Hello,

We sell smart-home gadgets online. We'd like a small Bluetooth cube that people stick beside an existing button, so that their phone can press it. Most buyers rent and can't rewire anything. We plan for 200,000 a year at 25 euros retail, so it should leave you boxed for about 6 euros.

It must push with 10 N through 12 mm, and finish a full press against that load within a second. The button's centre may lie 7 mm from the body, and its face anywhere from 3 mm below the surface we stick to up to 12 mm above it. On the same wall plate it should also pull back light rocker switches (about 3 N) and move toggle levers up to 6 mm thick. Space is tight: the body must stay within 40 mm each way, and the whole thing within 55 mm from back to front. As it hangs on adhesive, keep it under 45 g.

It runs at 3 V from a primary battery of a standard size. Ten presses a day for a year is the aim, and the battery must come out without peeling the cube off. Expect unheated garages, so -10 to 40 °C. It needs radio approval for the EU and the US.

Returns eat our margin. It must survive a 1 m drop in its retail box and not arrive with a flat battery. People will shove the moving part by hand, and that mustn't break it. We want 10,000 presses from each one.

I gather you have machining, sheet metal, pressing, moulding, printing for samples and electronics assembly, with suppliers for castings, springs, motors, bearings, fasteners, adhesives and cable.

Regards,
Product manager

The designer's answer:

## What the button asks of the cube

The load case is 10 N upward on a tip more than 7 mm ahead of the body. It loads the drive, tips the moving part in its guide and peels the adhesive. A jam is worse, so the controller will cut the motor at 18 N.

## Getting 12 mm of straight push

| Option | At 10 N and 12 mm | Verdict |
|---|---|---|
| Swinging lever, 20 mm radius | 10 N × 20 mm = 200 mN m; the foot tilts 17° each way | Four times the torque, and it skids on the button |
| M3 screw and nut | 24 turns a press; it locks itself | A shove by hand goes into the thread |
| Rack on a sliding arm | About 49 mN m on a pinion of 3.85 mm radius | Chosen |

The rack and slider are one piece with the arm, which saves parts and joints.

## A cell that fits in 40 mm

Two AAA cells give 3 V but are 44.5 mm long. A coin cell fits, but can't supply the quarter of an ampere that the motor takes. A CR2 lithium cell, 15.6 by 27 mm and 800 mAh, fits crosswise and suits the cold. The cube becomes 34.5 mm.

The arm takes 0.8 s down against the load and 0.43 s back up. At 0.26 A throughout, that is 0.09 mAh, or about 325 mAh for 3,650 presses. The rest allows the radio an average of 54 µA over the year.

## From 0.8 mN m to 10 N

The push acts 12 mm ahead of the rack. The slider bears over about 17 mm, so each end carries 10 × 12 / 17 = 7 N. With friction of 0.2 that adds 2.8 N. The rack needs 12.8 N, and the pinion 12.8 × 3.85 = 49 mN m.

A flat 8 × 10 × 15 mm brushed motor stalls at 0.8 mN m and idles at 18,000 rpm. Four spur stages, 9:46, 11:45, 11:44 and 10:30, give 251:1. At 68% efficiency the stall torque is 0.8 × 251 × 0.68 = 137 mN m, so 10 N uses 36% of it.

- Without the last 3:1 stage, stall gives 0.8 × 84 × 0.75 = 50 mN m: the arm would stop at its rated push.
- With a fifth stage of 3:1, the free speed falls from 28 to under 10 mm/s, and a press takes over a second.

The fast stages have module 0.3. The last has 0.5, because its pinion bears 50 mN m / 2.5 mm = 20 N at stall. Tooth stress is estimated at under 50 MPa in acetal and about 60 MPa in glass-filled nylon. That covers a stall, but not a quick shove, which also has to spin up the motor. The model has no slip clutch. At rest the bridge is open, so a hand can turn the motor back.

The output shaft turns 179° for the whole stroke. A potentiometer on its flat therefore reads position directly, and the app can set both ends.

## An arm that reaches over and down

The arm stands 11.3 mm out of the face, with its tip axis 7.8 mm ahead. Its 13 mm head hangs down, which keeps the tips short. The neck is 2.6 mm thick. Beside the slider it carries 10 × 9.1 = 91 N mm on a section modulus of about 7.3 mm³, or 12 MPa; at 18 N it sees 22 MPa. Doubled for the sharp corner there, 44 MPa stays under acetal's yield of about 60. It also slides without a separate bearing.

The slider runs between the shell's front wall and two rails on the gearbox lid. One rail is interrupted for the pinion, so over about the last 5.5 mm of the stroke only the other backs the slider's upper end.

## One body, several switches

Tips slide into a dovetail from the side and click in. No single length suits every button:

| Tip | Foot above the mounting face, arm up / down |
|---|---|
| Long | 7.8 / -4.2 mm |
| Medium | 11.0 / -1.0 mm |
| Short | 13.6 / 1.6 mm |

A ring with a 7 mm bore goes round toggle levers. A hinged pad with its own tape pulls rockers.

## Stuck at the base, opened at the rear

The push puts 10 × 25 = 250 N mm on the tape. On a 28 mm square pad its front edge sees 250 / 3,659 + 10 / 784 = 0.08 MPa. Guides for acrylic foam tape allow about 0.085 MPa for short pulls, which leaves hardly any margin. The pad ends ahead of the cover's seam, so the rear cover opens while the cube stays stuck. A nail notch in each side starts it. A screwed cover would need a tool.

## Pieces at 200,000 a year

| Piece | Material and process | What that asks of the shape |
|---|---|---|
| Shell, rear cover | ABS, moulded | 1.2 mm main walls, draft; slides only for the catches |
| Arm | Acetal, moulded | Parted on its middle plane; one slide for the tip's spring tongue |
| Gearbox case, lid | Acetal, moulded | They are the output shaft's bearings |
| Motor pinion | Brass, turned and hobbed | Bore pressed on a knurled shaft |
| First and third gears; second gear | Acetal; PA6, moulded | Unlike plastics mesh; gates sunk below the faces |
| Output gear, rack pinion | PA6-GF30, moulded | Joined by a serration that fits one way |
| Chassis | ABS, moulded | Undercuts reached through windows, without a slide |
| Cell contacts | Phosphor bronze, stamped, nickel plated | 0.3 mm strip, spring leaf and solder wing |
| Main board | FR4, four layers | Notched for hooks and leads |
| Tips, rocker stem and pad | ABS, moulded | One dovetail head for all tips |
| Mounting pad, rocker tape | Foam tape, die-cut | Plain outlines |

Bought: motor, potentiometer, cell, its pull tab, two plugs with sockets, steel gear pins of 1 × 8 mm, the rocker's pin and four 1.6 mm screws. Plastic walls let the radio out.

## Seven leads that never flex

Two leads run from the contacts, two to the motor and three to the potentiometer. They end in a two-pole and a five-pole plug, which can't be swapped. All come round the board's lower edge, and none moves in use.

## Built through the rear opening

1. Press the motor into the gearbox from the rear and drop in the gears from the front. Close it, add the rack pinion and the sensor, and test it. A rib on the output gear lets the lid close only with the sensor on its track.
2. Pass the arm through the slot from inside, and push it to the top.
3. Slide in the gearbox, with its output at the upper end, then the chassis. Two 15 mm screws hold both to the shell.
4. Snap in the board and press on the plugs.
5. Stick the pull tab to the cell and fit both, then the cover, the tip and the pad. The tab, a nylon film 8 mm wide, keeps the 6 mm contact leaf off the cell's flat end. Without it, three months in store at 54 µA would take 118 mAh, a quarter of the radio's share. It is tacky only along its edges, 1 mm each, so the metal under the leaf stays clean. The buyer opens the cover, takes the cell out, peels the tab off by its tail and puts the cell back.

For service, the cover and cell come off to the rear, and the board unhooks.

## Check against the brief

| Target | Verdict |
|---|---|
| 10 N through 12 mm | Met by calculation with a fresh cell; about 21 N estimated at stall, as its voltage sags |
| Full press within 1 s | Met by calculation with a fresh cell: 15 mm/s under load, 0.8 s. But 3 / 28 × 3 V = 0.3 V less brings it to the 12 mm/s limit, and a cold or run-down cell loses more: missed there, until a stronger motor is chosen |
| Button centre 7 mm out | Met: 7.8 mm |
| Button face from -3 to 12 mm | Met: -4.2 to 13.6 mm, by changing tips; a button sunk 3 mm can be pressed 1.2 mm further; if that doesn't trip it, a longer tip must be added |
| Rocker pulled with 3 N | To be tested; its tape suits light rockers only |
| Toggle lever to 6 mm, same plate | Missed: the arm moves at right angles to the plate, while a lever swings along it. The 7 mm ring fits the lever, but the cube must sit on a ledge above it. Before release, a bracket that sticks to the plate and forms this ledge must be added, as the model still lacks it; its hold on the plate, its depth within the 55 mm and its weight within the 45 g have to be worked out, and it adds to the cost |
| Body 40 mm, overall 55 mm | Met: 35.5 mm with pad; 45.8 mm |
| Under 45 g | Met: 38 g |
| 3 V standard battery, changed in place | Met, if there is room behind the cube |
| A year at ten presses a day | To be tested; depends on the radio's 54 µA |
| -10 to 40 °C | To be tested |
| Radio approval | To be tested, once the board has the radio and aerial that the model lacks |
| 1 m drop in its box | To be tested |
| No flat battery on arrival | To be tested: the pull tab holds the circuit open, but its 0.04 mm film must outlast the shaking on the way |
| Shoved by hand | To be tested; about 10 N estimated for a slow shove. At the end of travel the neck yields near 60 × 7.3 / 7.8 = 56 N, and its sharp corner at half of that; a hand can push harder, so the neck must be thickened and the corner rounded. The teeth under a quick shove need a sum, and a slip clutch if they fail it |
| 10,000 presses | To be tested |
| 6 euros | Not costed, so quotes are needed; the one-piece arm, brushed motor, plain bearings and chassis without slides serve it |

Weak spots still open:

- The tape suits presses, not a load held for hours. At the 18 N cut-off its edge stress rises to 0.15 MPa, over the guide. A stronger tape must be found, as this one would need a cut-off of about 10.5 N, too close to the 10 N push.
- The cover lets go at an estimated 20 N, but at 14 N where the cell strikes it, below the middle. The 11 g cell reaches that at about 130 g of shock, so the box, not designed yet, must give at least 1,000 / 130 = 8 mm in a 1 m drop.
- Nothing is sealed. With the arm down, 12 mm of slot above the neck stands open. How to guard the board against a garage's damp has to be worked out.
- Only gear friction holds the arm.
- The ring tip's 1.8 mm stem buckles at an estimated 19 N, little above the 18 N cut-off. It needs a thicker stem.

design.py (build123d, millimetres) builds the pieces and their assembly, and ends with product, the parts list, where each made piece names the folder of its shop programs. Its other words: bodies: what moves as one, the first standing still; joins: how the copies of a body hold; joints: a tree, each at 0 in the pose drawn; holds_by: the pair that keeps a setting, or hand, or load; flexible: thin and springy; couples: gears, screws, belts and cables; cables: drawn only; order: each copy with the way it comes from, and how far; show: about six seconds of the product at work; stands: false if it is held, hung or bolted down; mounted: what a wall, door or bench holds; beside: lies by the product; yearly: how many are made in a year; spec: the ratings, loads, sizes and flows of such a product; drives: what moves each axis; tools: tool points with their payload. Part 1 of 2:

FILE: design.py
"""A 34.5 mm Bluetooth cube whose sliding arm presses a button.

Housing pieces share one origin, the middle of the taped face; the arm points to -y.
Cell > board > motor > four spur stages (251:1) > pinion > rack on the arm > tip.
"""
from functools import cache
from math import acos, atan2, copysign, cos, degrees, hypot, pi, radians, sin, sqrt, tan

from build123d import *


# ---- Moulding
DRAFT = 0.5
SHUT_OFF = 3  # lean of the edges along which cavity and core slide onto each other
WALL = 1.2
RIB = 1
PLAY = 0.1
LEAD_IN = 0.3
ROOT_R = 0.4  # where a wall meets its floor

# ---- Cube
CUBE = 34.5
HALF = CUBE / 2
EDGE_R = 3.2  # the four edges that run from front to rear
END_R = 2.6  # round the front and the rear face
COVER_DEPTH = 3
SEAM_Y = HALF - COVER_DEPTH
FRONT_Y = -HALF + WALL  # inside of the front wall
PAD_SIZE, PAD_T, PAD_R = 28, 1, 1  # foam tape over the whole flat of the base; a push of 10 N pulls its front edge with 0.08 MPa

# ---- Cover lip and catches
LIP_GAP, LIP_LENGTH, LIP_T = 0.08, 2.6, 1.1
CATCH_X, CATCH_W, CATCH_END_T = 8.4, 3, 1  # four spring tabs, which bend between the shell and the cell
CATCH_DEPTH, CATCH_FROM, CATCH_LENGTH = 0.4, 6.2, 1.5  # the barb, and its distance from the seam
CATCH_ANGLE = 50  # the holding flank slopes: about 20 N pull the cover off, and 10 N lift one side
PRY_W, PRY_GAP, PRY_DEPTH = 8, 1, 1  # a nail notch in each side, clear of the face that the cube is taped to

# ---- Arm, in the pose drawn
STROKE, RISE = 12, 0.7  # whole travel, and the part of it that lies above this pose
ARM_W, ARM_TOP, NECK_T = 8, 32, 2.6
ARM_REACH, HEAD_DEPTH, HEAD_H = 11.3, 7, 13
ARM_TOP_R, ARM_NOSE_R, ARM_CROOK_R = 1.9, 0.9, 1.2
POCKET_W, POCKET_H, POCKET_R, POCKET_Z, POCKET_FLOOR = 3.6, 7.2, 1, 25.4, 1.6
NOSE_Y = -HALF - ARM_REACH
TIP_Y = NOSE_Y + HEAD_DEPTH / 2
HEAD_Z = ARM_TOP - HEAD_H
OVERRUN = 0.3  # from either end of the stroke to the end of the slot
SLOT_W, SLOT_R = 9, 0.5
SLOT_TOP = ARM_TOP + RISE + OVERRUN
SLOT_BOTTOM = ARM_TOP - NECK_T + RISE - STROKE - OVERRUN
SLIDER_W, SLIDER_T, SLIDER_BOTTOM, SLIDER_TOP = 12, 1.3, 13.5, 31.2
SLIDER_Y = FRONT_Y + PLAY + SLIDER_T  # its rear face
RACK_W, RACK_BACK, RACK_TEETH = 2.9, 2.2, (-2, 5)  # teeth counted from the pinion's height
GUIDE_X = SLIDER_W / 2 + PLAY
RAIL_X, RAIL_RAMP, TOP_RIB_X = 5, 0.8, 11.6

# ---- Tips; all have the same dovetail head
TAIL_W, TAIL_NECK, TAIL_LAND, TAIL_SLOPE, TAIL_H, TAIL_END = 4.3, 3.1, 0.5, 0.7, 1.8, 3.5
TAIL_PLAY = 0.06  # on each side in the socket
TONGUE_W, TONGUE_SLIT, TONGUE_LIFT = 1.3, 0.6, 0.3  # a spring tongue in the socket's roof
DETENT_X, DETENT_W, DETENT_H = 2, 1, 0.35  # its pip clicks into a groove across the head
SOCKET_DEPTH = 1.6
STEM_D, FOOT_D, FOOT_H, FOOT_R = 3, 6.3, 2.2, 1
TIP_LENGTH = {"long": 14.5, "medium": 11.3, "short": 8.7}  # the fitted one is a long tip in black
RING_D, RING_BORE, RING_STEM_D, RING_DROP = 11, 7, 1.8, 17.3
ROCKER_STEM_D, ROCKER_DROP, BARREL_D, BARREL_LENGTH = 2.2, 6, 3, 4.6
ROCKER_W, ROCKER_LENGTH, ROCKER_T, ROCKER_R, ROCKER_PIVOT, LUG_R = 8, 7, 1.1, 1, 2.8, 1.7
ROCKER_BORE, ROCKER_TAPE_T, ROCKER_SWING = 0.99, 0.5, [-110, 89]
KNURL_TEETH, KNURL_H, KNURL_LENGTH = 12, 0.045, 1.4  # on the rocker's pin and the motor's shaft

# ---- Gear train, greased, its centres held to 0.05
PRESSURE_ANGLE, SHIFT, BACKLASH, TOOTH_ROOT_R = 20, 0.3, 0.15, 0.3  # pinions shifted out, wheels in; backlash and root radius in modules
STAGES = [(0.3, 9, 46), (0.3, 11, 45), (0.3, 11, 44), (0.5, 10, 30)]  # module, pinion, wheel
WHEEL_Y = [-10.3, -8.9, -7.4, -5.3]  # front faces
WHEEL_W = [1, 1.1, 1.7, 2.3]
BEARINGS = [76, 46, 10, -104]  # direction from each wheel to the pinion that drives it
RACK_MODULE, DRIVE_TEETH = 0.7, 11
DRIVE_R = RACK_MODULE * DRIVE_TEETH / 2
DRIVE_TIP_R = DRIVE_R + (1 + SHIFT) * RACK_MODULE
OUTPUT = (-DRIVE_R - (1.25 + SHIFT) * RACK_MODULE, 19.5)  # x, z: the rack's root lies on the middle plane
AXES = [OUTPUT]  # becomes: motor, first, second, third, output
for (module, small, large), bearing in zip(STAGES[::-1], BEARINGS[::-1]):
    centres = module * (small + large) / 2
    AXES.insert(0, (AXES[0][0] + centres * cos(radians(bearing)), AXES[0][1] + centres * sin(radians(bearing))))
MOTOR = AXES[0]
PIN_D, PIN_LENGTH, PIN_PLAY, PIN_GRIP = 1, 8, 0.1, 0.01  # a light press; blind holes in case and lid trap the pins
GEAR_PLAY, SEAT_PLAY = 0.05, 0.02  # of a gear on its pin, and of what locates; with all play taken up the contact ratio stays over 1
SHAFT_D, SHAFT_FLAT, JOURNAL_D, JOURNAL_PLAY, COLLAR_D, THRUST_D = 4, 3.5, 3.2, 0.1, 4.2, 5.4
SERRATIONS, SERRATION_H = 8, 0.3
DRIVE_W, DRIVE_GRIP = 2.7, 0.02  # the serration turns the rack pinion; the lid and the slider's guide rib keep it on
PINION_W, PINION_BORE, PINION_LEAD_IN = 2.1, 1, 0.15
GATE_D, GATE_STUB, DIMPLE_D, DIMPLE_DEPTH = 0.6, 0.2, 1.4, 0.3  # the pin gates tear off below the gears' faces
GATE_RING, DRIVE_GATE_RING = 3.4, 2.35
STOP_W, STOP_R, STOP_H = 1.2, 3.2, 1.3  # the output gear's timing rib, and the arc on the lid that it runs between
MID_TURN = degrees((STROKE / 2 - RISE) / DRIVE_R)  # from this pose to mid-stroke
FLAT_TURN = 90 + MID_TURN  # there the sensor stands in the middle of its track
GATES = [Rot(0, 0, turn) * Pos(GATE_RING, 0) for turn in (0, 120, 240)]  # three keep a fine wheel round
DRIVE_GATE = Rot(0, 0, MID_TURN) * Location((DRIVE_GATE_RING, 0, -DRIVE_W), (180, 0, 0))  # its weld line falls among the teeth that never mesh

# ---- Gearbox
LID_Y, BOX_T, BOX_DEPTH = -11.6, 1.1, 10
RIM_Y = LID_Y + BOX_T
BOX_REAR_Y = LID_Y + BOX_DEPTH
FLOOR_Y = BOX_REAR_Y - BOX_T
BOX_W, BOX_BOTTOM, BOX_TOP, BOX_R = 31.4, 1.5, 31.6, 2
BOX_Z, BOX_H = (BOX_BOTTOM + BOX_TOP) / 2, BOX_TOP - BOX_BOTTOM
GEAR_BOSS_D, TIP_ROOM, PIN_CAP = 2.9, 0.25, 0.8
PIN_Y = [-3.3, FLOOR_Y, -0.8]  # rear ends, on the floors of blind holes
DOWEL_H = 1.5  # the third pin's boss stands out behind the case, and locates the chassis
PILOT_W, PILOT_LENGTH = 4, 2.4  # the lid's pilots enter before the pins do, and lead it onto them
PIN_SLOTS = [(SEAT_PLAY, 0.3), (GEAR_PLAY, 0.2)]  # play and run of the lid's slots for the first two pins; the third stands in a round hole
CORNER_R = 0.5  # where the gear room's walls meet each other
GATE_GROOVE_W, GATE_GROOVE_DEPTH = 1.6, 0.3  # in the lid, where the first gear's gates pass
GATE_POCKET_D, GATE_POCKET_DEPTH = 2.6, 0.6  # behind the first pin, where the chassis has its gate
SCREW_D, PILOT_D, CLEAR_D, BOSS_D, COLUMN_D = 1.6, 1.3, 1.8, 3.6, 4.2
LID_SCREW_LENGTH, FRAME_SCREW_LENGTH = 6, 15
LID_SCREWS = [(-13.7, 29.5), (13.7, 3.6)]
FRAME_SCREWS = [(8.6, 3.6), (-8.6, 29.5)]
RESTS = [(14.6, 26), (-14.6, 8)]

# ---- Bought units
MOTOR_D, MOTOR_FLATS, MOTOR_LENGTH = 10, 8, 15  # size M20
NOSE_D, NOSE_LENGTH, TAIL_BOSS_D, TAIL_BOSS_LENGTH = 4, 0.7, 2.6, 0.4
MOTOR_SHAFT_D, MOTOR_SHAFT_LENGTH = 1, 3
MOTOR_Y = -7.9  # its front face
MOTOR_GRIP, MOTOR_RIB_D, MOTOR_RIB_X, MOTOR_RIB_LENGTH = 0.04, 0.8, 1.8, 5  # four crush ribs hold the can in its pocket
MOTOR_ROOM = 0.3  # behind it, for a long one; its shaft ends in a window of the lid
TAG_PITCH, TAG_REACH, TAG_BACK, TAG_T = 3.6, 5.7, 14.4, 0.2
POT_W, POT_BELOW, POT_ABOVE, POT_T, POT_ROTOR_D = 11, 5.5, 6.5, 2.1, 5.4  # SV03 position sensor, 11 x 12 x 2.1, D bore 4 by 3.5
POT_PITCH, POT_LEAD, POT_PEG_D, POT_PEG_X, POT_PEG_Z = 2, 1.2, 1, 4, 3.8
POT_PEG_RUN = 0.3  # one peg stands in a hole, the other in a slot

# ---- Cell and cradle; the bay takes a CR2 of IEC 60086 (CR15H270), 26 to 27 long
CELL_D, CELL_LENGTH, NUB_D, NUB_H = 15.6, 27, 6, 1.1
CELL_Y, CELL_Z = 8, 10.4
TAB_W, TAB_T, TAB_DEPTH, TAB_TAIL = 8, 0.04, 4, 12  # the pull tab, wider than the leaf that it keeps off the cell
CHASSIS_W, CHASSIS_R, CHASSIS_T = 31.6, 2, 1.1
DECK_Y = BOX_REAR_Y + CHASSIS_T
BAY_W, BAY_H = CHASSIS_W - 2 * CHASSIS_T, CELL_D + PLAY
CRADLE_Y, CRADLE_GAP = 11.5, 20.8
SADDLE_X, SADDLE_H = 11.6, 9.4
CONTACT_T, CONTACT_W, CONTACT_R, CONTACT_FOOT, CONTACT_GRIP = 0.3, 11, 0.6, 2.8, 0.04
LEAF_W, LEAF_ROOT, LEAF_SLIT, LEAF_LEAD, LEAF_LEAD_ANGLE, LEAF_FREE = 6, 1.8, 0.6, 3.6, 35, 8  # free, it stands 8 degrees further out, and the mouth is 28 wide
WING_LENGTH, WING_HOLE_D, WING_HOLE_Y, WING_BACKED, CONTACT_WINDOW = 5.6, 0.7, 4.5, 2.3, 1.5
LEAF_RISE = BAY_W / 2 - CONTACT_T - CELL_LENGTH / 2 + 0.03
WING_Z = (CONTACT_W / 2 + LEAF_W / 2 + LEAF_SLIT) / 2

# ---- Board
BOARD_W, BOARD_H, BOARD_T, BOARD_R = 31, 13, 1, 1
BOARD_Y, BOARD_Z = 8.8, 25.9  # front face, middle; it lies behind the motor
SWITCH_AT = (12.2, 26.2)  # reset switch and pairing light are used with the cover off
HOOK_W, HOOK_X, LOWER_HOOK_X, HOOK_WINDOW, NOTCH_DEPTH = 2.4, 12.2, 4.6, 3.4, 0.6
BARB, BARB_LENGTH, HOOK_FOOT, STRAP_W = 0.4, 1.3, 5, 2.6

# ---- Leads and plugs, JST ACH; the plugs are pressed on from the rear, and their leads come round the board's lower edge
WIRE_D, WIRE_BEND, WIRE_NOTCH = 0.6, 2, 1
PLUG_PITCH, SOCKET_LENGTH, SOCKET_H, SOCKET_SIDE, SOCKET_WALL, PLUG_GRIP = 1.2, 4.3, 1.4, 1.5, 0.35, 0.04
SOCKET_Z = 23.4
DRIVE_SOCKET, CELL_SOCKET = (-1.6, 5), (-8.7, 2)  # x, poles

SPARE_PLACES = [(-46.5, -20), (-38, -25), (-32, -30.3), (-26.2, -35.6), (-16.5, -41.5)]
SPARE_TURN = -68

REAR = (0, 1, 0)
STANDING = (Align.CENTER, Align.CENTER, Align.MIN)
HANGING = (Align.CENTER, Align.CENTER, Align.MAX)


def across(y):
    """Sketch plane at depth y, drawn in x and z; its normal points to the front."""
    return Plane.XZ.offset(-y)


def facing_front(place, y):
    """At (x, z) and depth y, with z to the front."""
    return across(y).location * Pos(*place)


def facing_rear(place, y):
    return facing_front(place, y) * Rot(180, 0, 0)


def lean(depth, angle=DRAFT):
    """What the draft takes off a wall of that depth."""
    return depth * tan(radians(angle))


def pinion_end(stage):
    """Depth at which the pinion of a stage ends, just behind its wheel."""
    return WHEEL_Y[stage] + WHEEL_W[stage] + PLAY


def gear_outline(module, teeth, shift):
    """Involute spur gear with rounded roots and one tooth on +x."""
    alpha, pitch = radians(PRESSURE_ANGLE), module * teeth / 2
    base, root, tip = pitch * cos(alpha), pitch + module * (shift - 1.25), pitch + module * (shift + 1)
    form = root + TOOTH_ROOT_R * module
    start = max(base, form)

    def flank(r, side, k):
        roll = acos(min(base / r, 1))
        half = (pi / 2 + 2 * shift * tan(alpha) - BACKLASH / 2) / teeth + tan(alpha) - alpha - tan(roll) + roll
        return Vector(r, 0).rotate(Axis.Z, degrees(side * half) + 360 * k / teeth)

    def foot(side, k):
        return flank(form, side, k).rotate(Axis.Z, degrees(side * (form - root) / root)) * (root / form)

    with BuildSketch() as outline:
        with BuildLine():
            for k in range(teeth):
                for side in (-1, 1):
                    ThreePointArc(*(flank(r, side, k) for r in (start, (start + tip) / 2, tip)))
                    if form < base:
                        Line(flank(form, side, k), flank(base, side, k))
                    TangentArc(foot(side, k), flank(form, side, k), tangent=foot(side, k) - foot(-side, k + side))
                Line(flank(tip, -1, k), flank(tip, 1, k))
                Line(foot(1, k), foot(-1, k + 1))
        make_face()
    return outline.sketch


def gate_dimples(*places):
    """Dimples in a face, each round the stub of a gate."""
    with BuildPart() as dimples:
        with Locations(*places):
            Cone(DIMPLE_D / 2 - PLAY, DIMPLE_D / 2, DIMPLE_DEPTH, align=HANGING)
            with Locations((0, 0, -DIMPLE_DEPTH)):
                Cylinder(GATE_D / 2, GATE_STUB, align=STANDING, mode=Mode.SUBTRACT)
    return dimples.part


def tooth_chamfer(tip_r, size):
    """What is taken off the ends of teeth, at z = 0, so that they slide into mesh."""
    with BuildPart() as ring:
        with BuildSketch(Plane.XZ):
            Polygon((tip_r - size, 0), (tip_r + size, 0), (tip_r + size, -2 * size), align=None)
        revolve(axis=Axis.Z)
    return ring.part


def d_outline(d, flat):
    """A round of diameter d with one flat."""
    with BuildSketch() as outline:
        Circle(d / 2)
        with Locations((flat - d / 2, 0)):
            Rectangle(d, d, align=(Align.MIN, Align.CENTER), mode=Mode.SUBTRACT)
    return outline.sketch


def serration(grip=0):
    """Seat of the rack pinion; it passes through the lid's bearing. One groove is left out, so that the pinion fits one way only."""
    crest = (JOURNAL_D - PLAY - grip) / 2
    with BuildSketch() as outline:
        Polygon(*[Vector(crest - k % 2 * SERRATION_H, 0).rotate(Axis.Z, 180 * k / SERRATIONS) for k in range(2 * SERRATIONS - 1)], align=None)
    return outline.sketch


def lead_in_holes(mouths, d, depth, lead=LEAD_IN, flare=0):
    """Holes that run down from the given places, chamfered at the mouth; flare widens the far end's radius."""
    with BuildPart() as holes:
        with Locations(*mouths):
            if flare:
                Cone(d / 2 + flare, d / 2, depth, align=HANGING)
            else:
                Cylinder(d / 2, depth, align=HANGING)
            Cone(d / 2, d / 2 + lead, lead, align=HANGING)
    return holes.part


def lead_in_slot(mouth, width, run, depth, lead=LEAD_IN):
    """A slot along x that runs down from the given place, chamfered at the mouth."""
    with BuildPart() as slot:
        with BuildSketch(Plane(mouth)):
            SlotCenterToCenter(run, width + 2 * lead)
        with BuildSketch(Plane(mouth).offset(-lead)) as throat:
            SlotCenterToCenter(run, width)
        loft()
        extrude(throat.sketch, amount=lead - depth)
    return slot.part


def motor_outline(grow=0):
    """Section of the flat-sided motor can."""
    with BuildSketch() as outline:
        Circle(MOTOR_D / 2 + grow)
        Rectangle(2 * MOTOR_D, MOTOR_FLATS + 2 * grow, mode=Mode.INTERSECT)
    return outline.sketch


# ---------------------------------------------------------------- housing
@cache
def skin(inset=0):
    """The cube ahead of the cover's seam; with an inset, the room inside it."""
    with BuildPart() as cube:
        with BuildSketch(across(SEAM_Y)):
            with Locations((0, HALF)):
                RectangleRounded(CUBE - 2 * inset, CUBE - 2 * inset, EDGE_R - inset)
        extrude(amount=SEAM_Y + HALF - inset, taper=DRAFT)
        fillet(cube.faces().sort_by(Axis.Y)[0].edges(), END_R - inset)
    return cube.part


def arm_slot():
    with BuildPart() as slot:
        with BuildSketch(across(FRONT_Y + END_R)):
            with Locations((0, (SLOT_TOP + SLOT_BOTTOM) / 2)):
                RectangleRounded(SLOT_W, SLOT_TOP - SLOT_BOTTOM, SLOT_R)
        extrude(amount=2 * END_R)
    return slot.part


def catch_flank():
    """Foot and crest, in y and z, of the flank by which a lower catch holds."""
    y, z = SEAM_Y - CATCH_FROM, WALL + lean(CATCH_FROM)
    return Vector(y, z), Vector(y - CATCH_DEPTH / tan(radians(CATCH_ANGLE)), z - CATCH_DEPTH)


def catch_tabs():
    foot, crest = catch_flank()
    lip, end = WALL + LIP_GAP, foot.X - CATCH_LENGTH
    with BuildPart() as tabs:
        with BuildSketch(Plane.YZ.offset(-CATCH_X), Plane.YZ.offset(CATCH_X)):
            Polygon((SEAM_Y, lip), (SEAM_Y, lip + LIP_T), (foot.X, lip + CATCH_END_T), (end, lip + CATCH_END_T - LEAD_IN / 2), (end, lip),
                    (crest.X - LEAD_IN, crest.Y), crest, foot + (foot - crest) * ((lip - foot.Y) / CATCH_DEPTH), align=None)
        extrude(amount=CATCH_W / 2, both=True)
        mirror(about=Plane.XY.offset(HALF))
    return tabs.part


def catch_openings(start=0):
    """Two windows in the base, which the pad covers, and straight above them two recesses in the roof."""
    foot, crest = catch_flank()
    floor, end = crest - (foot - crest) * PLAY, foot.X - CATCH_LENGTH
    with BuildPart() as openings:
        with BuildSketch(Plane.YZ.offset(-CATCH_X), Plane.YZ.offset(CATCH_X)):
            Polygon((foot.X, start), (foot.X, CUBE - foot.Y), (floor.X, CUBE - floor.Y), (end, CUBE - floor.Y),
                    (end - LEAD_IN, CUBE - foot.Y), (end - LEAD_IN, start), align=None)
        extrude(amount=CATCH_W / 2 + 2 * PLAY, both=True)
    return openings.part


def nail_notches():
    with BuildPart() as notches:
        with BuildSketch(across(SEAM_Y)):
            with Locations((-HALF, HALF), (HALF, HALF)):
                RectangleRounded(2 * PRY_DEPTH, PRY_W, 2 * ROOT_R)
        extrude(amount=PRY_GAP, dir=REAR)
    return notches.part


def shell_pilots():
    return lead_in_holes([facing_rear(place, LID_Y) for place in FRAME_SCREWS], PILOT_D, LID_Y - FRONT_Y)


def make_shell():
    with BuildPart() as inside:
        # Guide ribs for the slider
        with BuildSketch(across(FRONT_Y - WALL / 2)):
            with Locations(*[(side * (GUIDE_X + WALL / 2), HALF) for side in (-1, 1)]):
                Rectangle(WALL, CUBE)
        extrude(amount=WALL / 2 + SLIDER_T + 2 * PLAY, dir=REAR)
        # Screw bosses and rests, on which the gearbox stands
        with BuildSketch(across(LID_Y)):
            with Locations(*FRAME_SCREWS):
                Circle(BOSS_D / 2)
            with Locations(FRAME_SCREWS[0]):
                Rectangle(BOSS_D - RIB, BOSS_D, align=(Align.CENTER, Align.MAX))
            with Locations(*RESTS):
                Rectangle(BOSS_D + WALL, RIB)
        extrude(amount=LID_Y - FRONT_Y + WALL / 2, taper=-DRAFT)
        # Ribs under the top, which centre the gearbox
        with BuildSketch(across(FLOOR_Y)):
            with Locations(*[(side * TOP_RIB_X, BOX_TOP + 1.5 * PLAY) for side in (-1, 1)]):
                Rectangle(RIB, 2 * WALL, align=(Align.CENTER, Align.MIN))
        extrude(amount=FLOOR_Y - FRONT_Y + WALL / 2, taper=-DRAFT)
        add(skin(WALL / 2), mode=Mode.INTERSECT)

    with BuildPart() as shell:
        add(skin())
        add(skin(WALL), mode=Mode.SUBTRACT)
        chamfer(shell.faces().sort_by(Axis.Y)[-1].inner_wires()[0].edges(), LEAD_IN)
        add(inside.part)
        add(arm_slot(), mode=Mode.SUBTRACT)
        add(shell_pilots(), mode=Mode.SUBTRACT)
        add(catch_openings(), mode=Mode.SUBTRACT)
    return shell.part


def make_rear_cover():
    lip = WALL + LIP_GAP
    with BuildPart() as cover:
        with BuildSketch(across(SEAM_Y)):
            with Locations((0, HALF)):
                RectangleRounded(CUBE, CUBE, EDGE_R)
        extrude(amount=COVER_DEPTH, dir=REAR)
        fillet(cover.faces().sort_by(Axis.Y)[-1].edges(), END_R)
        with BuildSketch(across(SEAM_Y)):
            with Locations((0, HALF)):
                RectangleRounded(CUBE - 2 * lip, CUBE - 2 * lip, EDGE_R - lip)
        extrude(amount=LIP_LENGTH)
        chamfer(cover.faces().sort_by(Axis.Y)[0].edges(), LEAD_IN)
        with BuildSketch(across(SEAM_Y - LIP_LENGTH)):
            with Locations((0, HALF)):
                RectangleRounded(CUBE - 2 * (lip + LIP_T), CUBE - 2 * (lip + LIP_T), EDGE_R - lip - LIP_T)
        extrude(amount=LIP_LENGTH + COVER_DEPTH - WALL, dir=REAR, taper=DRAFT, mode=Mode.SUBTRACT)
        fillet(cover.faces().filter_by(Axis.Y).sort_by(Axis.Y)[-2].edges(), ROOT_R)
        # The tabs stand in gaps of the lip
        with BuildSketch(across(SEAM_Y)):
            with Locations((-CATCH_X, HALF), (CATCH_X, HALF)):
                Rectangle(CATCH_W + 2 * RIB, CUBE)
        extrude(amount=LIP_LENGTH, mode=Mode.SUBTRACT)
        add(catch_tabs())
        add(nail_notches(), mode=Mode.SUBTRACT)
    return cover.part


def make_mounting_pad():
    with BuildPart() as pad:
        with BuildSketch():
            RectangleRounded(PAD_SIZE, PAD_SIZE, PAD_R)
        extrude(amount=PAD_T)
    return pad.part


# ---------------------------------------------------------------- arm and tips
def dovetail_side(grow=0, top=0):
    wide, narrow = TAIL_W / 2 + grow, TAIL_NECK / 2 + grow
    return [(wide, top), (wide, -TAIL_LAND), (narrow, -TAIL_LAND - TAIL_SLOPE), (narrow, -TAIL_H)]


def dovetail_section(grow=0, top=0):
    side = dovetail_side(grow, top)
    with BuildSketch() as section:
        Polygon(*[(-y, z) for y, z in side], *side[::-1], align=None)
    return section.sketch


def dovetail(length, grow=0):
    """Head of a tip, hanging from z = 0: round where it leads, and running on along +x."""
    with BuildPart() as head:
        with BuildSketch(Plane.YZ):
            Polygon((0, 0), (0, -TAIL_H), *dovetail_side(grow)[::-1], align=None)
        revolve(axis=Axis.Z, revolution_arc=180)
        extrude(Plane.YZ * dovetail_section(grow), amount=length, dir=(1, 0, 0))
    return head.part


def detent(width):
    with BuildPart() as wedge:
        with BuildSketch(Plane.XZ):
            Polygon((DETENT_X - DETENT_W / 2, 0), (DETENT_X, -DETENT_H), (DETENT_X + DETENT_W / 2, 0), align=None)
        extrude(amount=width / 2, both=True)
    return wedge.part


def tip_head():
    with BuildPart() as head:
        add(dovetail(TAIL_END))
        add(detent(TAIL_W), mode=Mode.SUBTRACT)
    return head.part


def arm_pocket():
    with BuildPart() as pocket:
        with BuildSketch(Plane.YZ.offset(ARM_W / 2)):
            with Locations((TIP_Y, POCKET_Z)):
                RectangleRounded(POCKET_W, POCKET_H, POCKET_R)
        extrude(amount=-(ARM_W - POCKET_FLOOR), taper=DRAFT)
    return pocket.part


def tip_socket():
    """A sliding dovetail with a flared mouth."""
    mouth = ARM_W / 2
    with BuildPart() as room:
        add(dovetail(mouth, TAIL_PLAY))
        loft([Plane.YZ.offset(mouth - LEAD_IN) * dovetail_section(TAIL_PLAY), Plane.YZ.offset(mouth) * dovetail_section(TAIL_PLAY + LEAD_IN, PLAY)])
        add(detent(TONGUE_W), mode=Mode.SUBTRACT)
    return Pos(0, TIP_Y, HEAD_Z + SOCKET_DEPTH) * room.part


def tongue_room(depth=TAIL_H):
    """Open below, it frees the tongue on three sides from the wall between socket and pocket."""
    root, end, top = POCKET_FLOOR - ARM_W / 2, DETENT_X + DETENT_W / 2, POCKET_H / 2
    with BuildPart() as room:
        with Locations((root, 0, top)):
            Box(end + TONGUE_SLIT - root, TONGUE_W + 2 * TONGUE_SLIT, top + depth, align=(Align.MIN, Align.CENTER, Align.MAX))
        with BuildSketch(Plane.XZ):
            Polygon((root, TONGUE_LIFT), (DETENT_X - DETENT_W / 2 * (1 + TONGUE_LIFT / DETENT_H), TONGUE_LIFT), (DETENT_X, -DETENT_H),
                    (end, 0), (end, top), (root, top), align=None)
        extrude(amount=TONGUE_W / 2, both=True, mode=Mode.SUBTRACT)
    return Pos(0, TIP_Y, HEAD_Z + SOCKET_DEPTH) * room.part


def rack_tooth(less=0):
    """Section of a tooth on the rack's root line; less narrows and lowers it."""
    slope, half = tan(radians(PRESSURE_ANGLE)), (pi - BACKLASH) * RACK_MODULE / 4 - less
    height = 2.25 * RACK_MODULE - less
    at_root = half + 1.25 * RACK_MODULE * slope
    with BuildSketch() as tooth:
        Polygon((0, -at_root), (0, at_root), (-height, at_root - height * slope), (-height, height * slope - at_root), align=None)
    return tooth.sketch


def make_arm():
    crook_y, neck_z = NOSE_Y + HEAD_DEPTH, ARM_TOP - NECK_T
    teeth = [(0, OUTPUT[1] + k * pi * RACK_MODULE) for k in range(RACK_TEETH[0], RACK_TEETH[1] + 1)]
    rack_y = SLIDER_Y + RACK_W
    with BuildPart() as arm:
        # Neck and head, drafted to both sides of the middle
        with BuildSketch(Plane.YZ) as side:
            Polygon((SLIDER_Y - PLAY, ARM_TOP), (NOSE_Y, ARM_TOP), (NOSE_Y, HEAD_Z), (crook_y, HEAD_Z),
                    (crook_y, neck_z), (SLIDER_Y - PLAY, neck_z), align=None)
            fillet(side.vertices().sort_by_distance((crook_y, neck_z, 0))[0], ARM_CROOK_R)
        extrude(amount=ARM_W / 2, both=True, taper=DRAFT)
        flanks = arm.faces().filter_by(Axis.X).edges()
        fillet(flanks.group_by(Axis.Z)[-1], ARM_TOP_R)
        fillet([e for e in arm.edges() if e.center().Y < NOSE_Y + PLAY and e.center().Z > HEAD_Z + 1
                and abs(e.center().X) > PLAY], ARM_NOSE_R)
        add(arm_pocket(), mode=Mode.SUBTRACT)
        add(tip_socket(), mode=Mode.SUBTRACT)
        add(tongue_room(), mode=Mode.SUBTRACT)
        # Slider plate, which also closes the slot below the neck
        with BuildSketch(Plane.YZ) as plate:
            with Locations((SLIDER_Y, SLIDER_BOTTOM)):
                Rectangle(SLIDER_T, SLIDER_TOP - SLIDER_BOTTOM, align=(Align.MAX, Align.MIN))
            chamfer(plate.vertices().group_by(Axis.X)[0], 2 * LEAD_IN)
        extrude(amount=SLIDER_W / 2, both=True, taper=DRAFT)
        # Rack, with rounded roots
        with BuildSketch(across(rack_y - LEAD_IN)) as rack:
            with Locations((0, SLIDER_BOTTOM)):
                Rectangle(RACK_BACK, ARM_TOP - SLIDER_BOTTOM, align=Align.MIN)
            with Locations(*teeth):
                add(rack_tooth())
            fillet(rack.vertices().group_by(Axis.X)[1].sort_by(Axis.Y)[1:-1], TOOTH_ROOT_R * RACK_MODULE)
        extrude(amount=RACK_W)
        # The ends of its teeth are pointed, to lead the pinion in
        with BuildSketch(across(rack_y)):
            with Locations((0, SLIDER_BOTTOM)):
                Rectangle(RACK_BACK, ARM_TOP - SLIDER_BOTTOM, align=Align.MIN)
        extrude(amount=LEAD_IN)
        for place in teeth:
            loft([facing_front(place, rack_y - LEAD_IN) * rack_tooth(), facing_front(place, rack_y) * rack_tooth(LEAD_IN)])
    return arm.part


def straight_tip(length):
    with BuildPart() as tip:
        with BuildSketch(Plane.XZ) as half:
            Polygon((0, -TAIL_H + PLAY), (0, -length), (FOOT_D / 2, -length), (FOOT_D / 2, FOOT_H - length),
                    (STEM_D / 2, FOOT_H - length + PLAY / 2), (STEM_D / 2, -TAIL_H + PLAY), align=None)
            fillet(half.vertices().sort_by_distance((FOOT_D / 2, -length, 0))[0], FOOT_R)
        revolve(axis=Axis.Z)
        add(tip_head())
    return tip.part


def make_long_tip():
    return straight_tip(TIP_LENGTH["long"])


def make_medium_tip():
    return straight_tip(TIP_LENGTH["medium"])


def make_short_tip():
    return straight_tip(TIP_LENGTH["short"])


def make_ring_tip():
    """Its ring goes round the lever of a toggle switch. It hangs below the base, so the cube is then taped to a ledge above the switch."""
    mean_r, cord_r = (RING_D + RING_BORE) / 4, (RING_D - RING_BORE) / 4
    with BuildPart() as tip:
        with Locations(Location((0, 0, -RING_DROP), (90, 0, 0))):
            Torus(mean_r, cord_r)
        Cylinder(RING_STEM_D / 2, RING_DROP - mean_r, align=HANGING)
        add(tip_head())
    return tip.part


def make_rocker_stem():
    with BuildPart() as stem:
        with BuildSketch(Plane.YZ):
            with Locations((0, -ROCKER_DROP)):
                Circle(BARREL_D / 2)
        extrude(amount=BARREL_LENGTH / 2, both=True)
        Cylinder(ROCKER_STEM_D / 2, ROCKER_DROP, align=HANGING)
        add(tip_head())
        with BuildSketch(Plane.YZ):
            with Locations((0, -ROCKER_DROP)):
                Circle((PIN_D + PIN_PLAY) / 2)
        extrude(amount=BARREL_LENGTH / 2, both=True, mode=Mode.SUBTRACT)
    return stem.part


def make_rocker_pad():
    """Stuck to a rocker switch, it lets the arm pull as well as push. The origin lies under its pin."""
    lug_t = (ROCKER_W - BARREL_LENGTH) / 2 - PLAY
    with BuildPart() as pad:
        with BuildSketch() as plate:
            with Locations((0, LUG_R)):
                Rectangle(ROCKER_W, ROCKER_LENGTH, align=(Align.CENTER, Align.MAX))
            fillet(plate.vertices().group_by(Axis.Y)[0], ROCKER_R)
        extrude(amount=ROCKER_T)
        with BuildSketch(Plane.YZ.offset(-ROCKER_W / 2), Plane.YZ.offset(ROCKER_W / 2 - lug_t)):
            with Locations((0, ROCKER_PIVOT)):
                Circle(LUG_R)
            Polygon((LUG_R, ROCKER_T), (LUG_R, ROCKER_PIVOT), (-LUG_R * cos(radians(30)), ROCKER_PIVOT + LUG_R * sin(radians(30))),
                    (-LUG_R / cos(radians(30)) - (ROCKER_PIVOT - ROCKER_T) * tan(radians(30)), ROCKER_T), align=None)
            with Locations((0, ROCKER_PIVOT)):
                Circle(ROCKER_BORE / 2, mode=Mode.SUBTRACT)
        extrude(amount=lug_t)
    return pad.part


def make_rocker_tape():
    with BuildPart() as tape:
        with BuildSketch():
            RectangleRounded(ROCKER_W, ROCKER_LENGTH, ROCKER_R)
        extrude(amount=ROCKER_TAPE_T)
    return tape.part


# ---------------------------------------------------------------- gears: z = 0 is the front face, and they hang to the rear
def compound_gear(stage):
    """The wheel of one stage with the pinion of the next."""
    (module, _, large), (next_module, small, _) = STAGES[stage:stage + 2]
    length = pinion_end(stage + 1) - WHEEL_Y[stage]
    with BuildPart() as gear:
        extrude(gear_outline(module, large, -SHIFT), amount=WHEEL_W[stage], dir=(0, 0, -1))
        extrude(gear_outline(next_module, small, SHIFT), amount=length, dir=(0, 0, -1))
        with Locations(Location((0, 0, -length), (180, 0, 0))):
            CounterSinkHole((PIN_D + GEAR_PLAY) / 2, PIN_D / 2 + LEAD_IN, length, 90)
        add(gate_dimples(*GATES), mode=Mode.SUBTRACT)
    return gear.part


def make_first_gear():
    return compound_gear(0)


def make_second_gear():
    return compound_gear(1)


def make_third_gear():
    return compound_gear(2)


def make_output_gear():
    module, _, teeth = STAGES[-1]
    face = WHEEL_Y[-1]
    shoulder, neck = face - RIM_Y - PLAY, face - LID_Y + PLAY
    end = neck + DRIVE_W - DIMPLE_DEPTH  # its gate lies sunk in the rack pinion
    with BuildPart() as gear:
        extrude(gear_outline(module, teeth, -SHIFT), amount=WHEEL_W[-1], dir=(0, 0, -1))
        # To the front: collar with the timing rib, journal in the lid, seat of the rack pinion with its lead-in
        with BuildSketch():
            Circle(COLLAR_D / 2)
            Rectangle(STOP_R, STOP_W, align=(Align.MAX, Align.CENTER))
        extrude(amount=shoulder, taper=DRAFT)
        Cylinder(JOURNAL_D / 2, neck, align=STANDING)
        extrude(serration(), amount=end, dir=(0, 0, 1))
        with BuildSketch(Plane.XZ):
            Polygon((JOURNAL_D / 2, end), (JOURNAL_D / 2 - 2 * LEAD_IN, end), (JOURNAL_D / 2, end - 2 * LEAD_IN), align=None)
        revolve(axis=Axis.Z, mode=Mode.SUBTRACT)
        # To the rear: thrust face, journal in the case, flat that the potentiometer is pushed onto without play
        Cylinder(THRUST_D / 2, FLOOR_Y - PLAY - face, align=HANGING)
        Cylinder(SHAFT_D / 2, BOX_REAR_Y - PLAY - face, align=HANGING)
        with BuildSketch():
            add(d_outline(SHAFT_D - SEAT_PLAY, SHAFT_FLAT - SEAT_PLAY / 2), rotation=FLAT_TURN)
        extrude(amount=face - BOX_REAR_Y - POT_T + PLAY)
        chamfer(gear.faces().sort_by(Axis.Z)[0].edges(), LEAD_IN)
        # Cored, to keep the hub thin
        with BuildSketch(Plane.XY.offset(face - BOX_REAR_Y - POT_T + PLAY)):
            Circle(PILOT_D / 2)
        extrude(amount=BOX_REAR_Y + POT_T - face, mode=Mode.SUBTRACT)
    return gear.part


def make_rack_pinion():
    with BuildPart() as pinion:
        with BuildSketch():
            add(gear_outline(RACK_MODULE, DRIVE_TEETH, SHIFT), rotation=180 / DRIVE_TEETH)
            add(serration(DRIVE_GRIP), mode=Mode.SUBTRACT)
        extrude(amount=-DRIVE_W)
        with Locations((0, 0, -DRIVE_W)):
            Cone(JOURNAL_D / 2, JOURNAL_D / 2 - 2 * LEAD_IN, 2 * LEAD_IN, align=STANDING, mode=Mode.SUBTRACT)
        add(gate_dimples(DRIVE_GATE), mode=Mode.SUBTRACT)
        add(tooth_chamfer(DRIVE_TIP_R, LEAD_IN), mode=Mode.SUBTRACT)
    return pinion.part


def make_motor_pinion():
    module, teeth, _ = STAGES[0]
    with BuildPart() as pinion:
        extrude(gear_outline(module, teeth, SHIFT), amount=PINION_W, dir=(0, 0, -1))
        with Locations(Location((0, 0, -PINION_W), (180, 0, 0))):
            CounterSinkHole(PINION_BORE / 2, PINION_BORE / 2 + PINION_LEAD_IN, PINION_W, 90)
        add(tooth_chamfer(module * (teeth / 2 + 1 + SHIFT), LEAD_IN), mode=Mode.SUBTRACT)
    return pinion.part


# ---------------------------------------------------------------- gearbox
def box_outline(inset=0):
    with BuildSketch() as outline:
        with Locations((0, BOX_Z)):
            RectangleRounded(BOX_W - 2 * inset, BOX_H - 2 * inset, BOX_R - inset)
    return outline.sketch


def motor_pocket():
    with BuildPart() as pocket:
        with BuildSketch(across(MOTOR_Y)):
            with Locations(MOTOR):
                add(motor_outline(PLAY / 4))
        extrude(amount=BOX_REAR_Y - MOTOR_Y, dir=REAR, taper=-DRAFT)
        fillet(pocket.faces().sort_by(Axis.Y)[0].edges(), LEAD_IN)  # within the chamfer of the can
    return pocket.part


def gate_pocket():
    with BuildPart() as pocket:
        with Locations(facing_rear(AXES[1], BOX_REAR_Y)):
            Cone(GATE_POCKET_D / 2 - PLAY, GATE_POCKET_D / 2, GATE_POCKET_DEPTH, align=HANGING)
        fillet(pocket.faces().sort_by(Axis.Y)[0].edges(), LEAD_IN)
    return pocket.part


def rounded_room(plan, depth):
    """A face of the gear room's plan, sunk from the rim to that depth with draft and rounded corners."""
    with BuildPart() as room:
        extrude(across(RIM_Y) * plan, amount=depth - RIM_Y, dir=REAR)
        draft(room.faces().filter_by(Axis.Y, reverse=True), across(RIM_Y), -DRAFT)
        fillet([e for e in room.edges().filter_by_position(Axis.Y, RIM_Y + PLAY, depth - PLAY) if not e.is_interior], CORNER_R)
        fillet(room.faces().sort_by(Axis.Y)[-1].edges(), ROOT_R)
    return room.part


def gear_room():
    """The inside of the gearbox case: shallow over the motor's tower, and deep round it."""
    # Screw columns, which run out into the walls
    with BuildSketch() as shallow:
        add(box_outline(BOX_T))
        for x, z in FRAME_SCREWS:
            with Locations((x, z + copysign(COLUMN_D / 2, z - BOX_Z))):
                SlotOverall(2 * COLUMN_D, COLUMN_D, rotation=90, mode=Mode.SUBTRACT)
        for x, z in LID_SCREWS:
            with Locations((x + copysign(BOSS_D / 2, x), z + copysign(BOSS_D / 2, z - BOX_Z))):
                RectangleRounded(2 * BOSS_D, 2 * BOSS_D, BOSS_D / 2, mode=Mode.SUBTRACT)
    # Motor tower, flat toward the first gear
    with BuildSketch() as tower:
        with Locations(MOTOR):
            Circle(MOTOR_D / 2 + WALL)
            with Locations((0, -MOTOR_FLATS / 2 - WALL)):
                Rectangle(MOTOR_D, WALL, align=(Align.CENTER, Align.MAX), mode=Mode.SUBTRACT)
    with BuildPart() as room:
        add(rounded_room(shallow.face(), MOTOR_Y - BOX_T))
        for plan in (shallow.sketch - tower.sketch).faces():
            add(rounded_room(plan, FLOOR_Y))
        # A thrust boss under each compound gear
        for stage in range(3):
            top = pinion_end(stage + 1) + PLAY
            with BuildSketch(across(top)):
                with Locations(AXES[stage + 1]):
                    Circle(GEAR_BOSS_D / 2)
            extrude(amount=FLOOR_Y - top, dir=REAR, taper=-DRAFT, mode=Mode.SUBTRACT)
            if FLOOR_Y - top > ROOT_R:
                fillet(room.edges(Select.LAST).group_by(Axis.Y)[-1], ROOT_R)
    return room.part


def make_gearbox_case():
    pegs = [facing_rear((OUTPUT[0] + side * POT_PEG_X, OUTPUT[1] + POT_PEG_Z), BOX_REAR_Y) for side in (-1, 1)]
    with BuildPart() as case:
        with BuildSketch(across(RIM_Y)):
            add(box_outline())
        extrude(amount=BOX_REAR_Y - RIM_Y, dir=REAR, taper=DRAFT)
        add(gear_room(), mode=Mode.SUBTRACT)
        add(motor_pocket(), mode=Mode.SUBTRACT)
        chamfer(case.faces().sort_by(Axis.Y)[-1].inner_wires()[0].edges(), LEAD_IN)
        with BuildSketch(across(MOTOR_Y)):
            with Locations(MOTOR):
                with GridLocations(2 * MOTOR_RIB_X, MOTOR_FLATS + MOTOR_RIB_D - 2 * MOTOR_GRIP, 2, 2):
                    Circle(MOTOR_RIB_D / 2)
        extrude(amount=MOTOR_RIB_LENGTH, dir=REAR)
        with BuildSketch(across(BOX_REAR_Y)):
            with Locations(AXES[3]):
                Circle(GEAR_BOSS_D / 2)
        extrude(amount=DOWEL_H, dir=REAR)
        chamfer(case.faces().sort_by(Axis.Y)[-1].edges(), LEAD_IN)
        add(gate_pocket(), mode=Mode.SUBTRACT)
        # Holes, each with a lead-in on the side that its part comes from
        for mouths, d, depth in (
                *[([facing_front(AXES[stage], pinion_end(stage) + PLAY)], PIN_D - PIN_GRIP, end - pinion_end(stage) - PLAY)
                  for stage, end in enumerate(PIN_Y, 1)],
                ([facing_front(OUTPUT, FLOOR_Y)], SHAFT_D + JOURNAL_PLAY, BOX_T),
                ([facing_rear(MOTOR, MOTOR_Y)], NOSE_D + PLAY / 2, BOX_T),
                (pegs[:1], POT_PEG_D + SEAT_PLAY, BOX_T)):
            add(lead_in_holes(mouths, d, depth), mode=Mode.SUBTRACT)
        add(lead_in_slot(pegs[1], POT_PEG_D + SEAT_PLAY, POT_PEG_RUN, BOX_T), mode=Mode.SUBTRACT)
        depth = BOX_REAR_Y - RIM_Y
        add(lead_in_holes([facing_front(place, RIM_Y) for place in LID_SCREWS], PILOT_D, depth, flare=-lean(depth)), mode=Mode.SUBTRACT)
        add(lead_in_holes([facing_rear(place, BOX_REAR_Y) for place in FRAME_SCREWS], CLEAR_D, depth, flare=lean(depth)), mode=Mode.SUBTRACT)
    return case.part


def make_gearbox_lid():
    inner_w, inner_h = BOX_W - 2 * BOX_T - 2 * PLAY, BOX_H - 2 * BOX_T - 2 * PLAY
    with BuildPart() as lid:
        with BuildSketch(across(RIM_Y)):
            add(box_outline())
        extrude(amount=BOX_T)
        # Rails behind the slider, with a gap for the rack pinion; ramps at the gap lead the slider back on
        with BuildSketch(across(LID_Y)):
            with Locations((-RAIL_X, BOX_Z), (RAIL_X, BOX_Z)):
                Rectangle(RIB, BOX_H - 2 * LEAD_IN)
            with Locations(OUTPUT):
                Rectangle(2 * DRIVE_R, 2 * (DRIVE_TIP_R + LEAD_IN), mode=Mode.SUBTRACT)
        extrude(amount=LID_Y - SLIDER_Y - PLAY)
        ends = lid.edges().filter_by(Axis.X).group_by(Axis.Y)[0]
        chamfer(ends.sort_by_distance((-RAIL_X, SLIDER_Y, OUTPUT[1]))[:2], RAIL_RAMP)
        # Pilots that enter the case
        with BuildSketch(across(RIM_Y)):
            with Locations((-(inner_w - RIB) / 2, OUTPUT[1]), ((inner_w - RIB) / 2, BOX_Z - 2 * PILOT_W)):
                Rectangle(RIB, PILOT_W)
            with Locations((AXES[3][0], BOX_Z - (inner_h - RIB) / 2), (-PILOT_W / 2, BOX_Z + (inner_h - RIB) / 2)):
                Rectangle(PILOT_W, RIB)
        extrude(amount=PILOT_LENGTH, dir=REAR, taper=3)
        # Timing arc: the lid closes only with the output gear's rib in the gap, whose ends lie just past those of the arm's slot.
        # The gearbox goes into the shell with the rib at the gap's -x end and the arm at the top, so that the right teeth meet
        with BuildSketch(across(RIM_Y)):
            with Locations(OUTPUT):
                Circle(STOP_R)
                Circle(COLLAR_D / 2 + PLAY, mode=Mode.SUBTRACT)
                with Locations(*[Rot(0, 0, -degrees(travel / DRIVE_R)) for travel in (-RISE - OVERRUN, STROKE - RISE + OVERRUN)]):
                    Rectangle(2 * STOP_R, STOP_W + PLAY, align=(Align.MAX, Align.CENTER), mode=Mode.SUBTRACT)
                with Locations(Rot(0, 0, 180 - FLAT_TURN)):
                    Rectangle(3 * STOP_R, 2 * STOP_R, align=(Align.CENTER, Align.MIN), mode=Mode.SUBTRACT)
        extrude(amount=STOP_H, dir=REAR)
        # A thrust boss over each compound gear, relieved where the wheel before it passes
        for stage in (2, 1, 0):
            height = WHEEL_Y[stage] - PLAY - RIM_Y
            with BuildSketch(across(RIM_Y)):
                with Locations(AXES[stage + 1]):
                    Circle(GEAR_BOSS_D / 2 + PLAY)
            extrude(amount=height, dir=REAR, taper=DRAFT)
            if stage:
                module, _, teeth = STAGES[stage - 1]
                with BuildSketch(across(RIM_Y)):
                    with Locations(AXES[stage]):
                        Circle(module * (teeth / 2 + 1 - SHIFT) + TIP_ROOM)
                extrude(amount=height, dir=REAR, taper=-DRAFT, mode=Mode.SUBTRACT)
        # Groove over the first gear's gates
        with BuildSketch(across(RIM_Y)):
            with Locations(AXES[1]):
                Circle(GATE_RING + GATE_GROOVE_W / 2)
                Circle(GATE_RING - GATE_GROOVE_W / 2, mode=Mode.SUBTRACT)
        extrude(amount=GATE_GROOVE_DEPTH, mode=Mode.SUBTRACT)
        fillet(lid.edges(Select.LAST).group_by(Axis.Y)[0], ROOT_R / 2)
        # Blind seats for the pins; the first needs a cap. The third pin bears most, and locates the lid; the slots point to it, and take up the shrinkage
        with BuildSketch(across(LID_Y)):
            with Locations(AXES[1]):
                Circle(GEAR_BOSS_D / 2)
        extrude(amount=PIN_CAP, taper=DRAFT)
        for stage, end in enumerate(PIN_Y):
            mouth = facing_rear(AXES[stage + 1], WHEEL_Y[stage] - PLAY)
            depth = WHEEL_Y[stage] - end + PIN_LENGTH + PLAY
            if stage < len(PIN_SLOTS):
                play, run = PIN_SLOTS[stage]
                line = Vector(AXES[stage + 1]) - Vector(AXES[3])
                turn = -degrees(atan2(line.Y, line.X))
                add(lead_in_slot(mouth * Rot(0, 0, turn), PIN_D + play, run, depth, 2 * PLAY), mode=Mode.SUBTRACT)
            else:
                add(lead_in_holes([mouth], PIN_D + SEAT_PLAY, depth, 2 * PLAY), mode=Mode.SUBTRACT)
        add(lead_in_holes([facing_rear(OUTPUT, RIM_Y)], JOURNAL_D + JOURNAL_PLAY, BOX_T, PLAY), mode=Mode.SUBTRACT)
        with BuildSketch(across(RIM_Y)):
            with Locations(*FRAME_SCREWS, *LID_SCREWS):
                Circle(CLEAR_D / 2)
            with Locations(MOTOR):
                Circle(NOSE_D / 2 + PLAY)
        extrude(amount=BOX_T, mode=Mode.SUBTRACT)
    return lid.part


# ---------------------------------------------------------------- chassis
HOOKS = [(side * HOOK_X, BOARD_Z + BOARD_H / 2 - NOTCH_DEPTH + PLAY, 1) for side in (-1, 1)] + [(LOWER_HOOK_X, BOARD_Z - BOARD_H / 2 - PLAY, -1)]
HOOK_Y = BOARD_Y + BOARD_T + 1.5 * PLAY
HOOK_ROOT_W = HOOK_W + 2 * lean(HOOK_FOOT, SHUT_OFF)  # on the deck; a hook has its named width where it leaves its foot


def leaning_block(place, width, height, end, turn=0, under=DRAFT):
    """From the deck to depth end. Its flanks lean by the shut-off angle, its top by the draft, and its underside by under."""
    length = end - DECK_Y
    with BuildPart() as block:
        with BuildSketch(facing_front(place, DECK_Y) * Rot(0, 0, turn)):
            Rectangle(width, height)
        with BuildSketch(facing_front(place, end) * Rot(0, 0, turn)):
            with Locations((0, (lean(length, under) - lean(length)) / 2)):
                Rectangle(width - 2 * lean(length, SHUT_OFF), height - lean(length) - lean(length, under))
        loft()
    return block.part


def chassis_undercuts():
    """Rooms under the two straps and under the barbs of the board's hooks, flush with their leaning edges."""
    with BuildPart() as rooms:
        add(leaning_block(MOTOR, STRAP_W, MOTOR_FLATS + 3 * PLAY, MOTOR_Y + MOTOR_LENGTH + TAIL_BOSS_LENGTH + MOTOR_ROOM))
        add(leaning_block(OUTPUT, 2 * STRAP_W, POT_W + 2 * PLAY, BOX_REAR_Y + POT_T + PLAY / 2, turn=90))
        for x, z, out in HOOKS:
            add(leaning_block((x, z - out * HOOK_WINDOW / 2), HOOK_ROOT_W, HOOK_WINDOW, HOOK_Y, turn=90 - 90 * out, under=SHUT_OFF))
    return rooms.part

def make_chassis():
    cradle_h = BAY_H + 2 * CHASSIS_T
    with BuildPart() as chassis:
        # Cradle: a bracket round each end of the cell
        with BuildSketch(across(DECK_Y)):
            with Locations((0, CELL_Z)):
                RectangleRounded(CHASSIS_W, cradle_h, CHASSIS_R)
                RectangleRounded(BAY_W, BAY_H, CHASSIS_R - CHASSIS_T, mode=Mode.SUBTRACT)
                Rectangle(CRADLE_GAP, 2 * cradle_h, mode=Mode.SUBTRACT)
        extrude(amount=CRADLE_Y - DECK_Y, dir=REAR, taper=DRAFT)
        fillet([e for e in chassis.edges().filter_by(Axis.Z, tolerance=1).group_by(Axis.Y)[-1] if abs(e.center().X) < CRADLE_GAP / 2 + 1], WALL)
        # Cheeks, on which the board lies, and the deck
        with BuildSketch(across(DECK_Y)):
            with Locations(*[(side * (CHASSIS_W - CHASSIS_T) / 2, CELL_Z + BAY_H / 2 - 1) for side in (-1, 1)]):
                Rectangle(CHASSIS_T, BOARD_H, align=(Align.CENTER, Align.MIN))
        extrude(amount=BOARD_Y - DECK_Y, dir=REAR, taper=DRAFT)
        with BuildSketch(across(DECK_Y)):
            with Locations((0, HALF)):
                RectangleRounded(CHASSIS_W, CHASSIS_W, CHASSIS_R)
        extrude(amount=CHASSIS_T)
        # Saddles for the cell
        with BuildSketch(Plane.YZ.offset(-SADDLE_X), Plane.YZ.offset(SADDLE_X)):
            with Locations((DECK_Y, CELL_Z)):
                Rectangle(CELL_Y / 2, SADDLE_H, align=(Align.MIN, Align.CENTER))
            with Locations((CELL_Y, CELL_Z)):
                Circle(BAY_H / 2, mode=Mode.SUBTRACT)
        extrude(amount=RIB / 2, both=True)
        # Straps behind the motor and the potentiometer
        add(leaning_block(MOTOR, STRAP_W, MOTOR_FLATS + 2 * CHASSIS_T + 3 * PLAY, BOARD_Y))
        add(leaning_block(OUTPUT, 2 * STRAP_W, POT_W + 2 * CHASSIS_T, BOX_REAR_Y + POT_T + BOX_T, turn=90))
        # Snap hooks for the board, each on a stiff foot
        for x, z, out in HOOKS:
            with BuildSketch(across(DECK_Y)):
                with Locations((x, z)):
                    Rectangle(HOOK_W + 2 * (RIB + PLAY), 2 * RIB)
            extrude(amount=HOOK_FOOT, dir=REAR, taper=DRAFT)
            add(leaning_block((x, z + out * (RIB - BARB - PLAY) / 2), HOOK_ROOT_W, RIB + BARB + PLAY, HOOK_Y + BARB_LENGTH))
            crown = chassis.edges().filter_by(Axis.X).sort_by_distance((x, HOOK_Y + BARB_LENGTH, z - out * BARB))[0]
            chamfer(crown, 2 * LEAD_IN + PLAY)
        add(chassis_undercuts(), mode=Mode.SUBTRACT)
        # Windows in the deck: one for motor and potentiometer, which their leads and plug pass through, and one under each barb
        with BuildSketch(across(DECK_Y)):
            with Locations(MOTOR):
                add(motor_outline(1.5 * PLAY))
            with Locations(OUTPUT):
                with Locations((0, (POT_ABOVE - POT_BELOW) / 2)):
                    Rectangle(POT_W + 2 * PLAY, POT_BELOW + POT_ABOVE + 2 * PLAY)
                Rectangle(3 * POT_PITCH, POT_ABOVE + POT_LEAD + LEAD_IN, align=(Align.CENTER, Align.MIN))
            with Locations((MOTOR[0] - MOTOR_D / 2, MOTOR[1])):
                Rectangle(MOTOR_FLATS, TAG_PITCH + 2 * RIB)
            with Locations(*[(x, z - out * HOOK_WINDOW / 2) for x, z, out in HOOKS]):
                Rectangle(HOOK_ROOT_W, HOOK_WINDOW)
        extrude(amount=CHASSIS_T, mode=Mode.SUBTRACT)
        # Each contact comes through a window, and its foot lies in a recess
        for depth, width in ((CHASSIS_T, CONTACT_WINDOW), (CONTACT_T, CONTACT_FOOT + PLAY / 2)):
            with BuildSketch(across(BOX_REAR_Y)):
                with Locations(*[(side * (BAY_W - width) / 2, CELL_Z) for side in (-1, 1)]):
                    Rectangle(width, CONTACT_W - CONTACT_GRIP)
            extrude(amount=depth, dir=REAR, mode=Mode.SUBTRACT)
        # The end walls are slotted for the leaves' lead-ins, and cut back so that the upper wings stand free for soldering
        for y, low, high in ((BOX_REAR_Y, -LEAF_W / 2 - LEAD_IN, LEAF_W / 2 + LEAD_IN), (BOX_REAR_Y + WING_BACKED, 0, CONTACT_W / 2 + RIB)):
            with BuildSketch(across(y)):
                with Locations(*[(side * CHASSIS_W / 2, CELL_Z + low) for side in (-1, 1)]):
                    Rectangle(2 * (CHASSIS_T + PLAY), high - low, align=(Align.CENTER, Align.MIN))
            extrude(amount=CRADLE_Y - y, dir=REAR, taper=-DRAFT, mode=Mode.SUBTRACT)
        with BuildSketch(across(DECK_Y)):
            with Locations(*FRAME_SCREWS):
                Circle(CLEAR_D / 2)
            with Locations(AXES[3]):
                Circle((GEAR_BOSS_D + PLAY) / 2)
        extrude(amount=CHASSIS_T, mode=Mode.SUBTRACT)
    return chassis.part


def contact_path():
    """Corners of the contact's middle line in x, y: foot, back, root of the leaf, crest, lead-in."""
    half = CONTACT_T / 2
    crest = (-LEAF_RISE - half, CELL_Y - BOX_REAR_Y)
    return [(-CONTACT_FOOT, half), (-half, half), (-half, LEAF_ROOT), crest,
            (crest[0] + LEAF_LEAD * sin(radians(LEAF_LEAD_ANGLE)), crest[1] + LEAF_LEAD * cos(radians(LEAF_LEAD_ANGLE)))]


def contact_section(corners):
    with BuildSketch() as section:
        with BuildLine():
            FilletPolyline(*corners, radius=CONTACT_R + CONTACT_T / 2)
        trace(line_width=CONTACT_T)
    return section.sketch


def make_cell_contact():
    """As fitted: its back lies on x = 0 and its foot on y = 0. A leaf presses the cell, and a wing beside it takes the lead."""
    with BuildPart() as contact:
        extrude(contact_section([*contact_path()[:2], (-CONTACT_T / 2, WING_LENGTH)]), amount=CONTACT_W / 2, both=True, dir=(0, 0, 1))
        with BuildSketch(Plane.YZ):
            with Locations((LEAF_ROOT - LEAF_SLIT, 0)):
                Rectangle(WING_LENGTH, LEAF_W + 2 * LEAF_SLIT, align=(Align.MIN, Align.CENTER))
            with Locations(*[(WING_HOLE_Y, side * WING_Z) for side in (-1, 1)]):
                Circle(WING_HOLE_D / 2)
        extrude(amount=-CONTACT_T, mode=Mode.SUBTRACT)
        extrude(contact_section(contact_path()), amount=LEAF_W / 2, both=True, dir=(0, 0, 1))
    return contact.part


def on_board(x, z):
    """A place in the cube as it lies on the board, whose parts face the rear."""
    return -x, z - BOARD_Z


def poles(socket):
    """The x of each pole of a socket, from the first on."""
    x, count = socket
    return [x + ((count - 1) / 2 - k) * PLUG_PITCH for k in range(count)]


def make_main_board():
    inner, outer = CATCH_X - CATCH_W / 2 - 2 * LEAD_IN, HOOK_X + HOOK_W / 2 + LEAD_IN
    first, last = poles(DRIVE_SOCKET)[0], poles(CELL_SOCKET)[-1]
    with BuildPart() as board:
        with BuildSketch():
            RectangleRounded(BOARD_W, BOARD_H, BOARD_R)
            # Notches: above for the hooks and the cover's tabs, below for the leads
            with Locations(*[(side * (inner + outer) / 2, BOARD_H / 2) for side in (-1, 1)]):
                RectangleRounded(outer - inner, 2 * NOTCH_DEPTH, 0.5, mode=Mode.SUBTRACT)
            with Locations(on_board((first + last) / 2, BOARD_Z - BOARD_H / 2)):
                RectangleRounded(first - last + WIRE_D + RIB, 2 * WIRE_NOTCH, 0.5, mode=Mode.SUBTRACT)
        extrude(amount=BOARD_T)
    return board.part


# ---------------------------------------------------------------- bought parts
def make_motor():
    with BuildPart() as motor:
        extrude(motor_outline(), amount=MOTOR_LENGTH, dir=(0, 0, -1))
        chamfer(motor.faces().sort_by(Axis.Z)[-1].edges(), LEAD_IN)
        Cylinder(NOSE_D / 2, NOSE_LENGTH, align=STANDING)
        Cylinder(TAIL_BOSS_D / 2, MOTOR_LENGTH + TAIL_BOSS_LENGTH, align=HANGING)
        with Locations(*[(0, side * TAG_PITCH / 2, -TAG_BACK) for side in (-1, 1)]):
            Box(TAG_REACH, 1, TAG_T, align=(Align.MAX, Align.CENTER, Align.CENTER))
        with Locations((0, 0, NOSE_LENGTH)):
            Hole(MOTOR_SHAFT_D / 2 + 0.02, MOTOR_LENGTH)
    return motor.part


def make_motor_shaft():
    with BuildPart() as shaft:
        Cylinder(MOTOR_SHAFT_D / 2, MOTOR_SHAFT_LENGTH, align=STANDING)
        Cylinder(MOTOR_SHAFT_D / 2, MOTOR_LENGTH - NOSE_LENGTH - PLAY, align=HANGING)
        # The knurl, whose crests cut into the pinion, is drawn as a plain band
        with Locations((0, 0, MOTOR_SHAFT_LENGTH - PLAY)):
            Cylinder(MOTOR_SHAFT_D / 2 + KNURL_H, KNURL_LENGTH, align=HANGING)
    return shaft.part
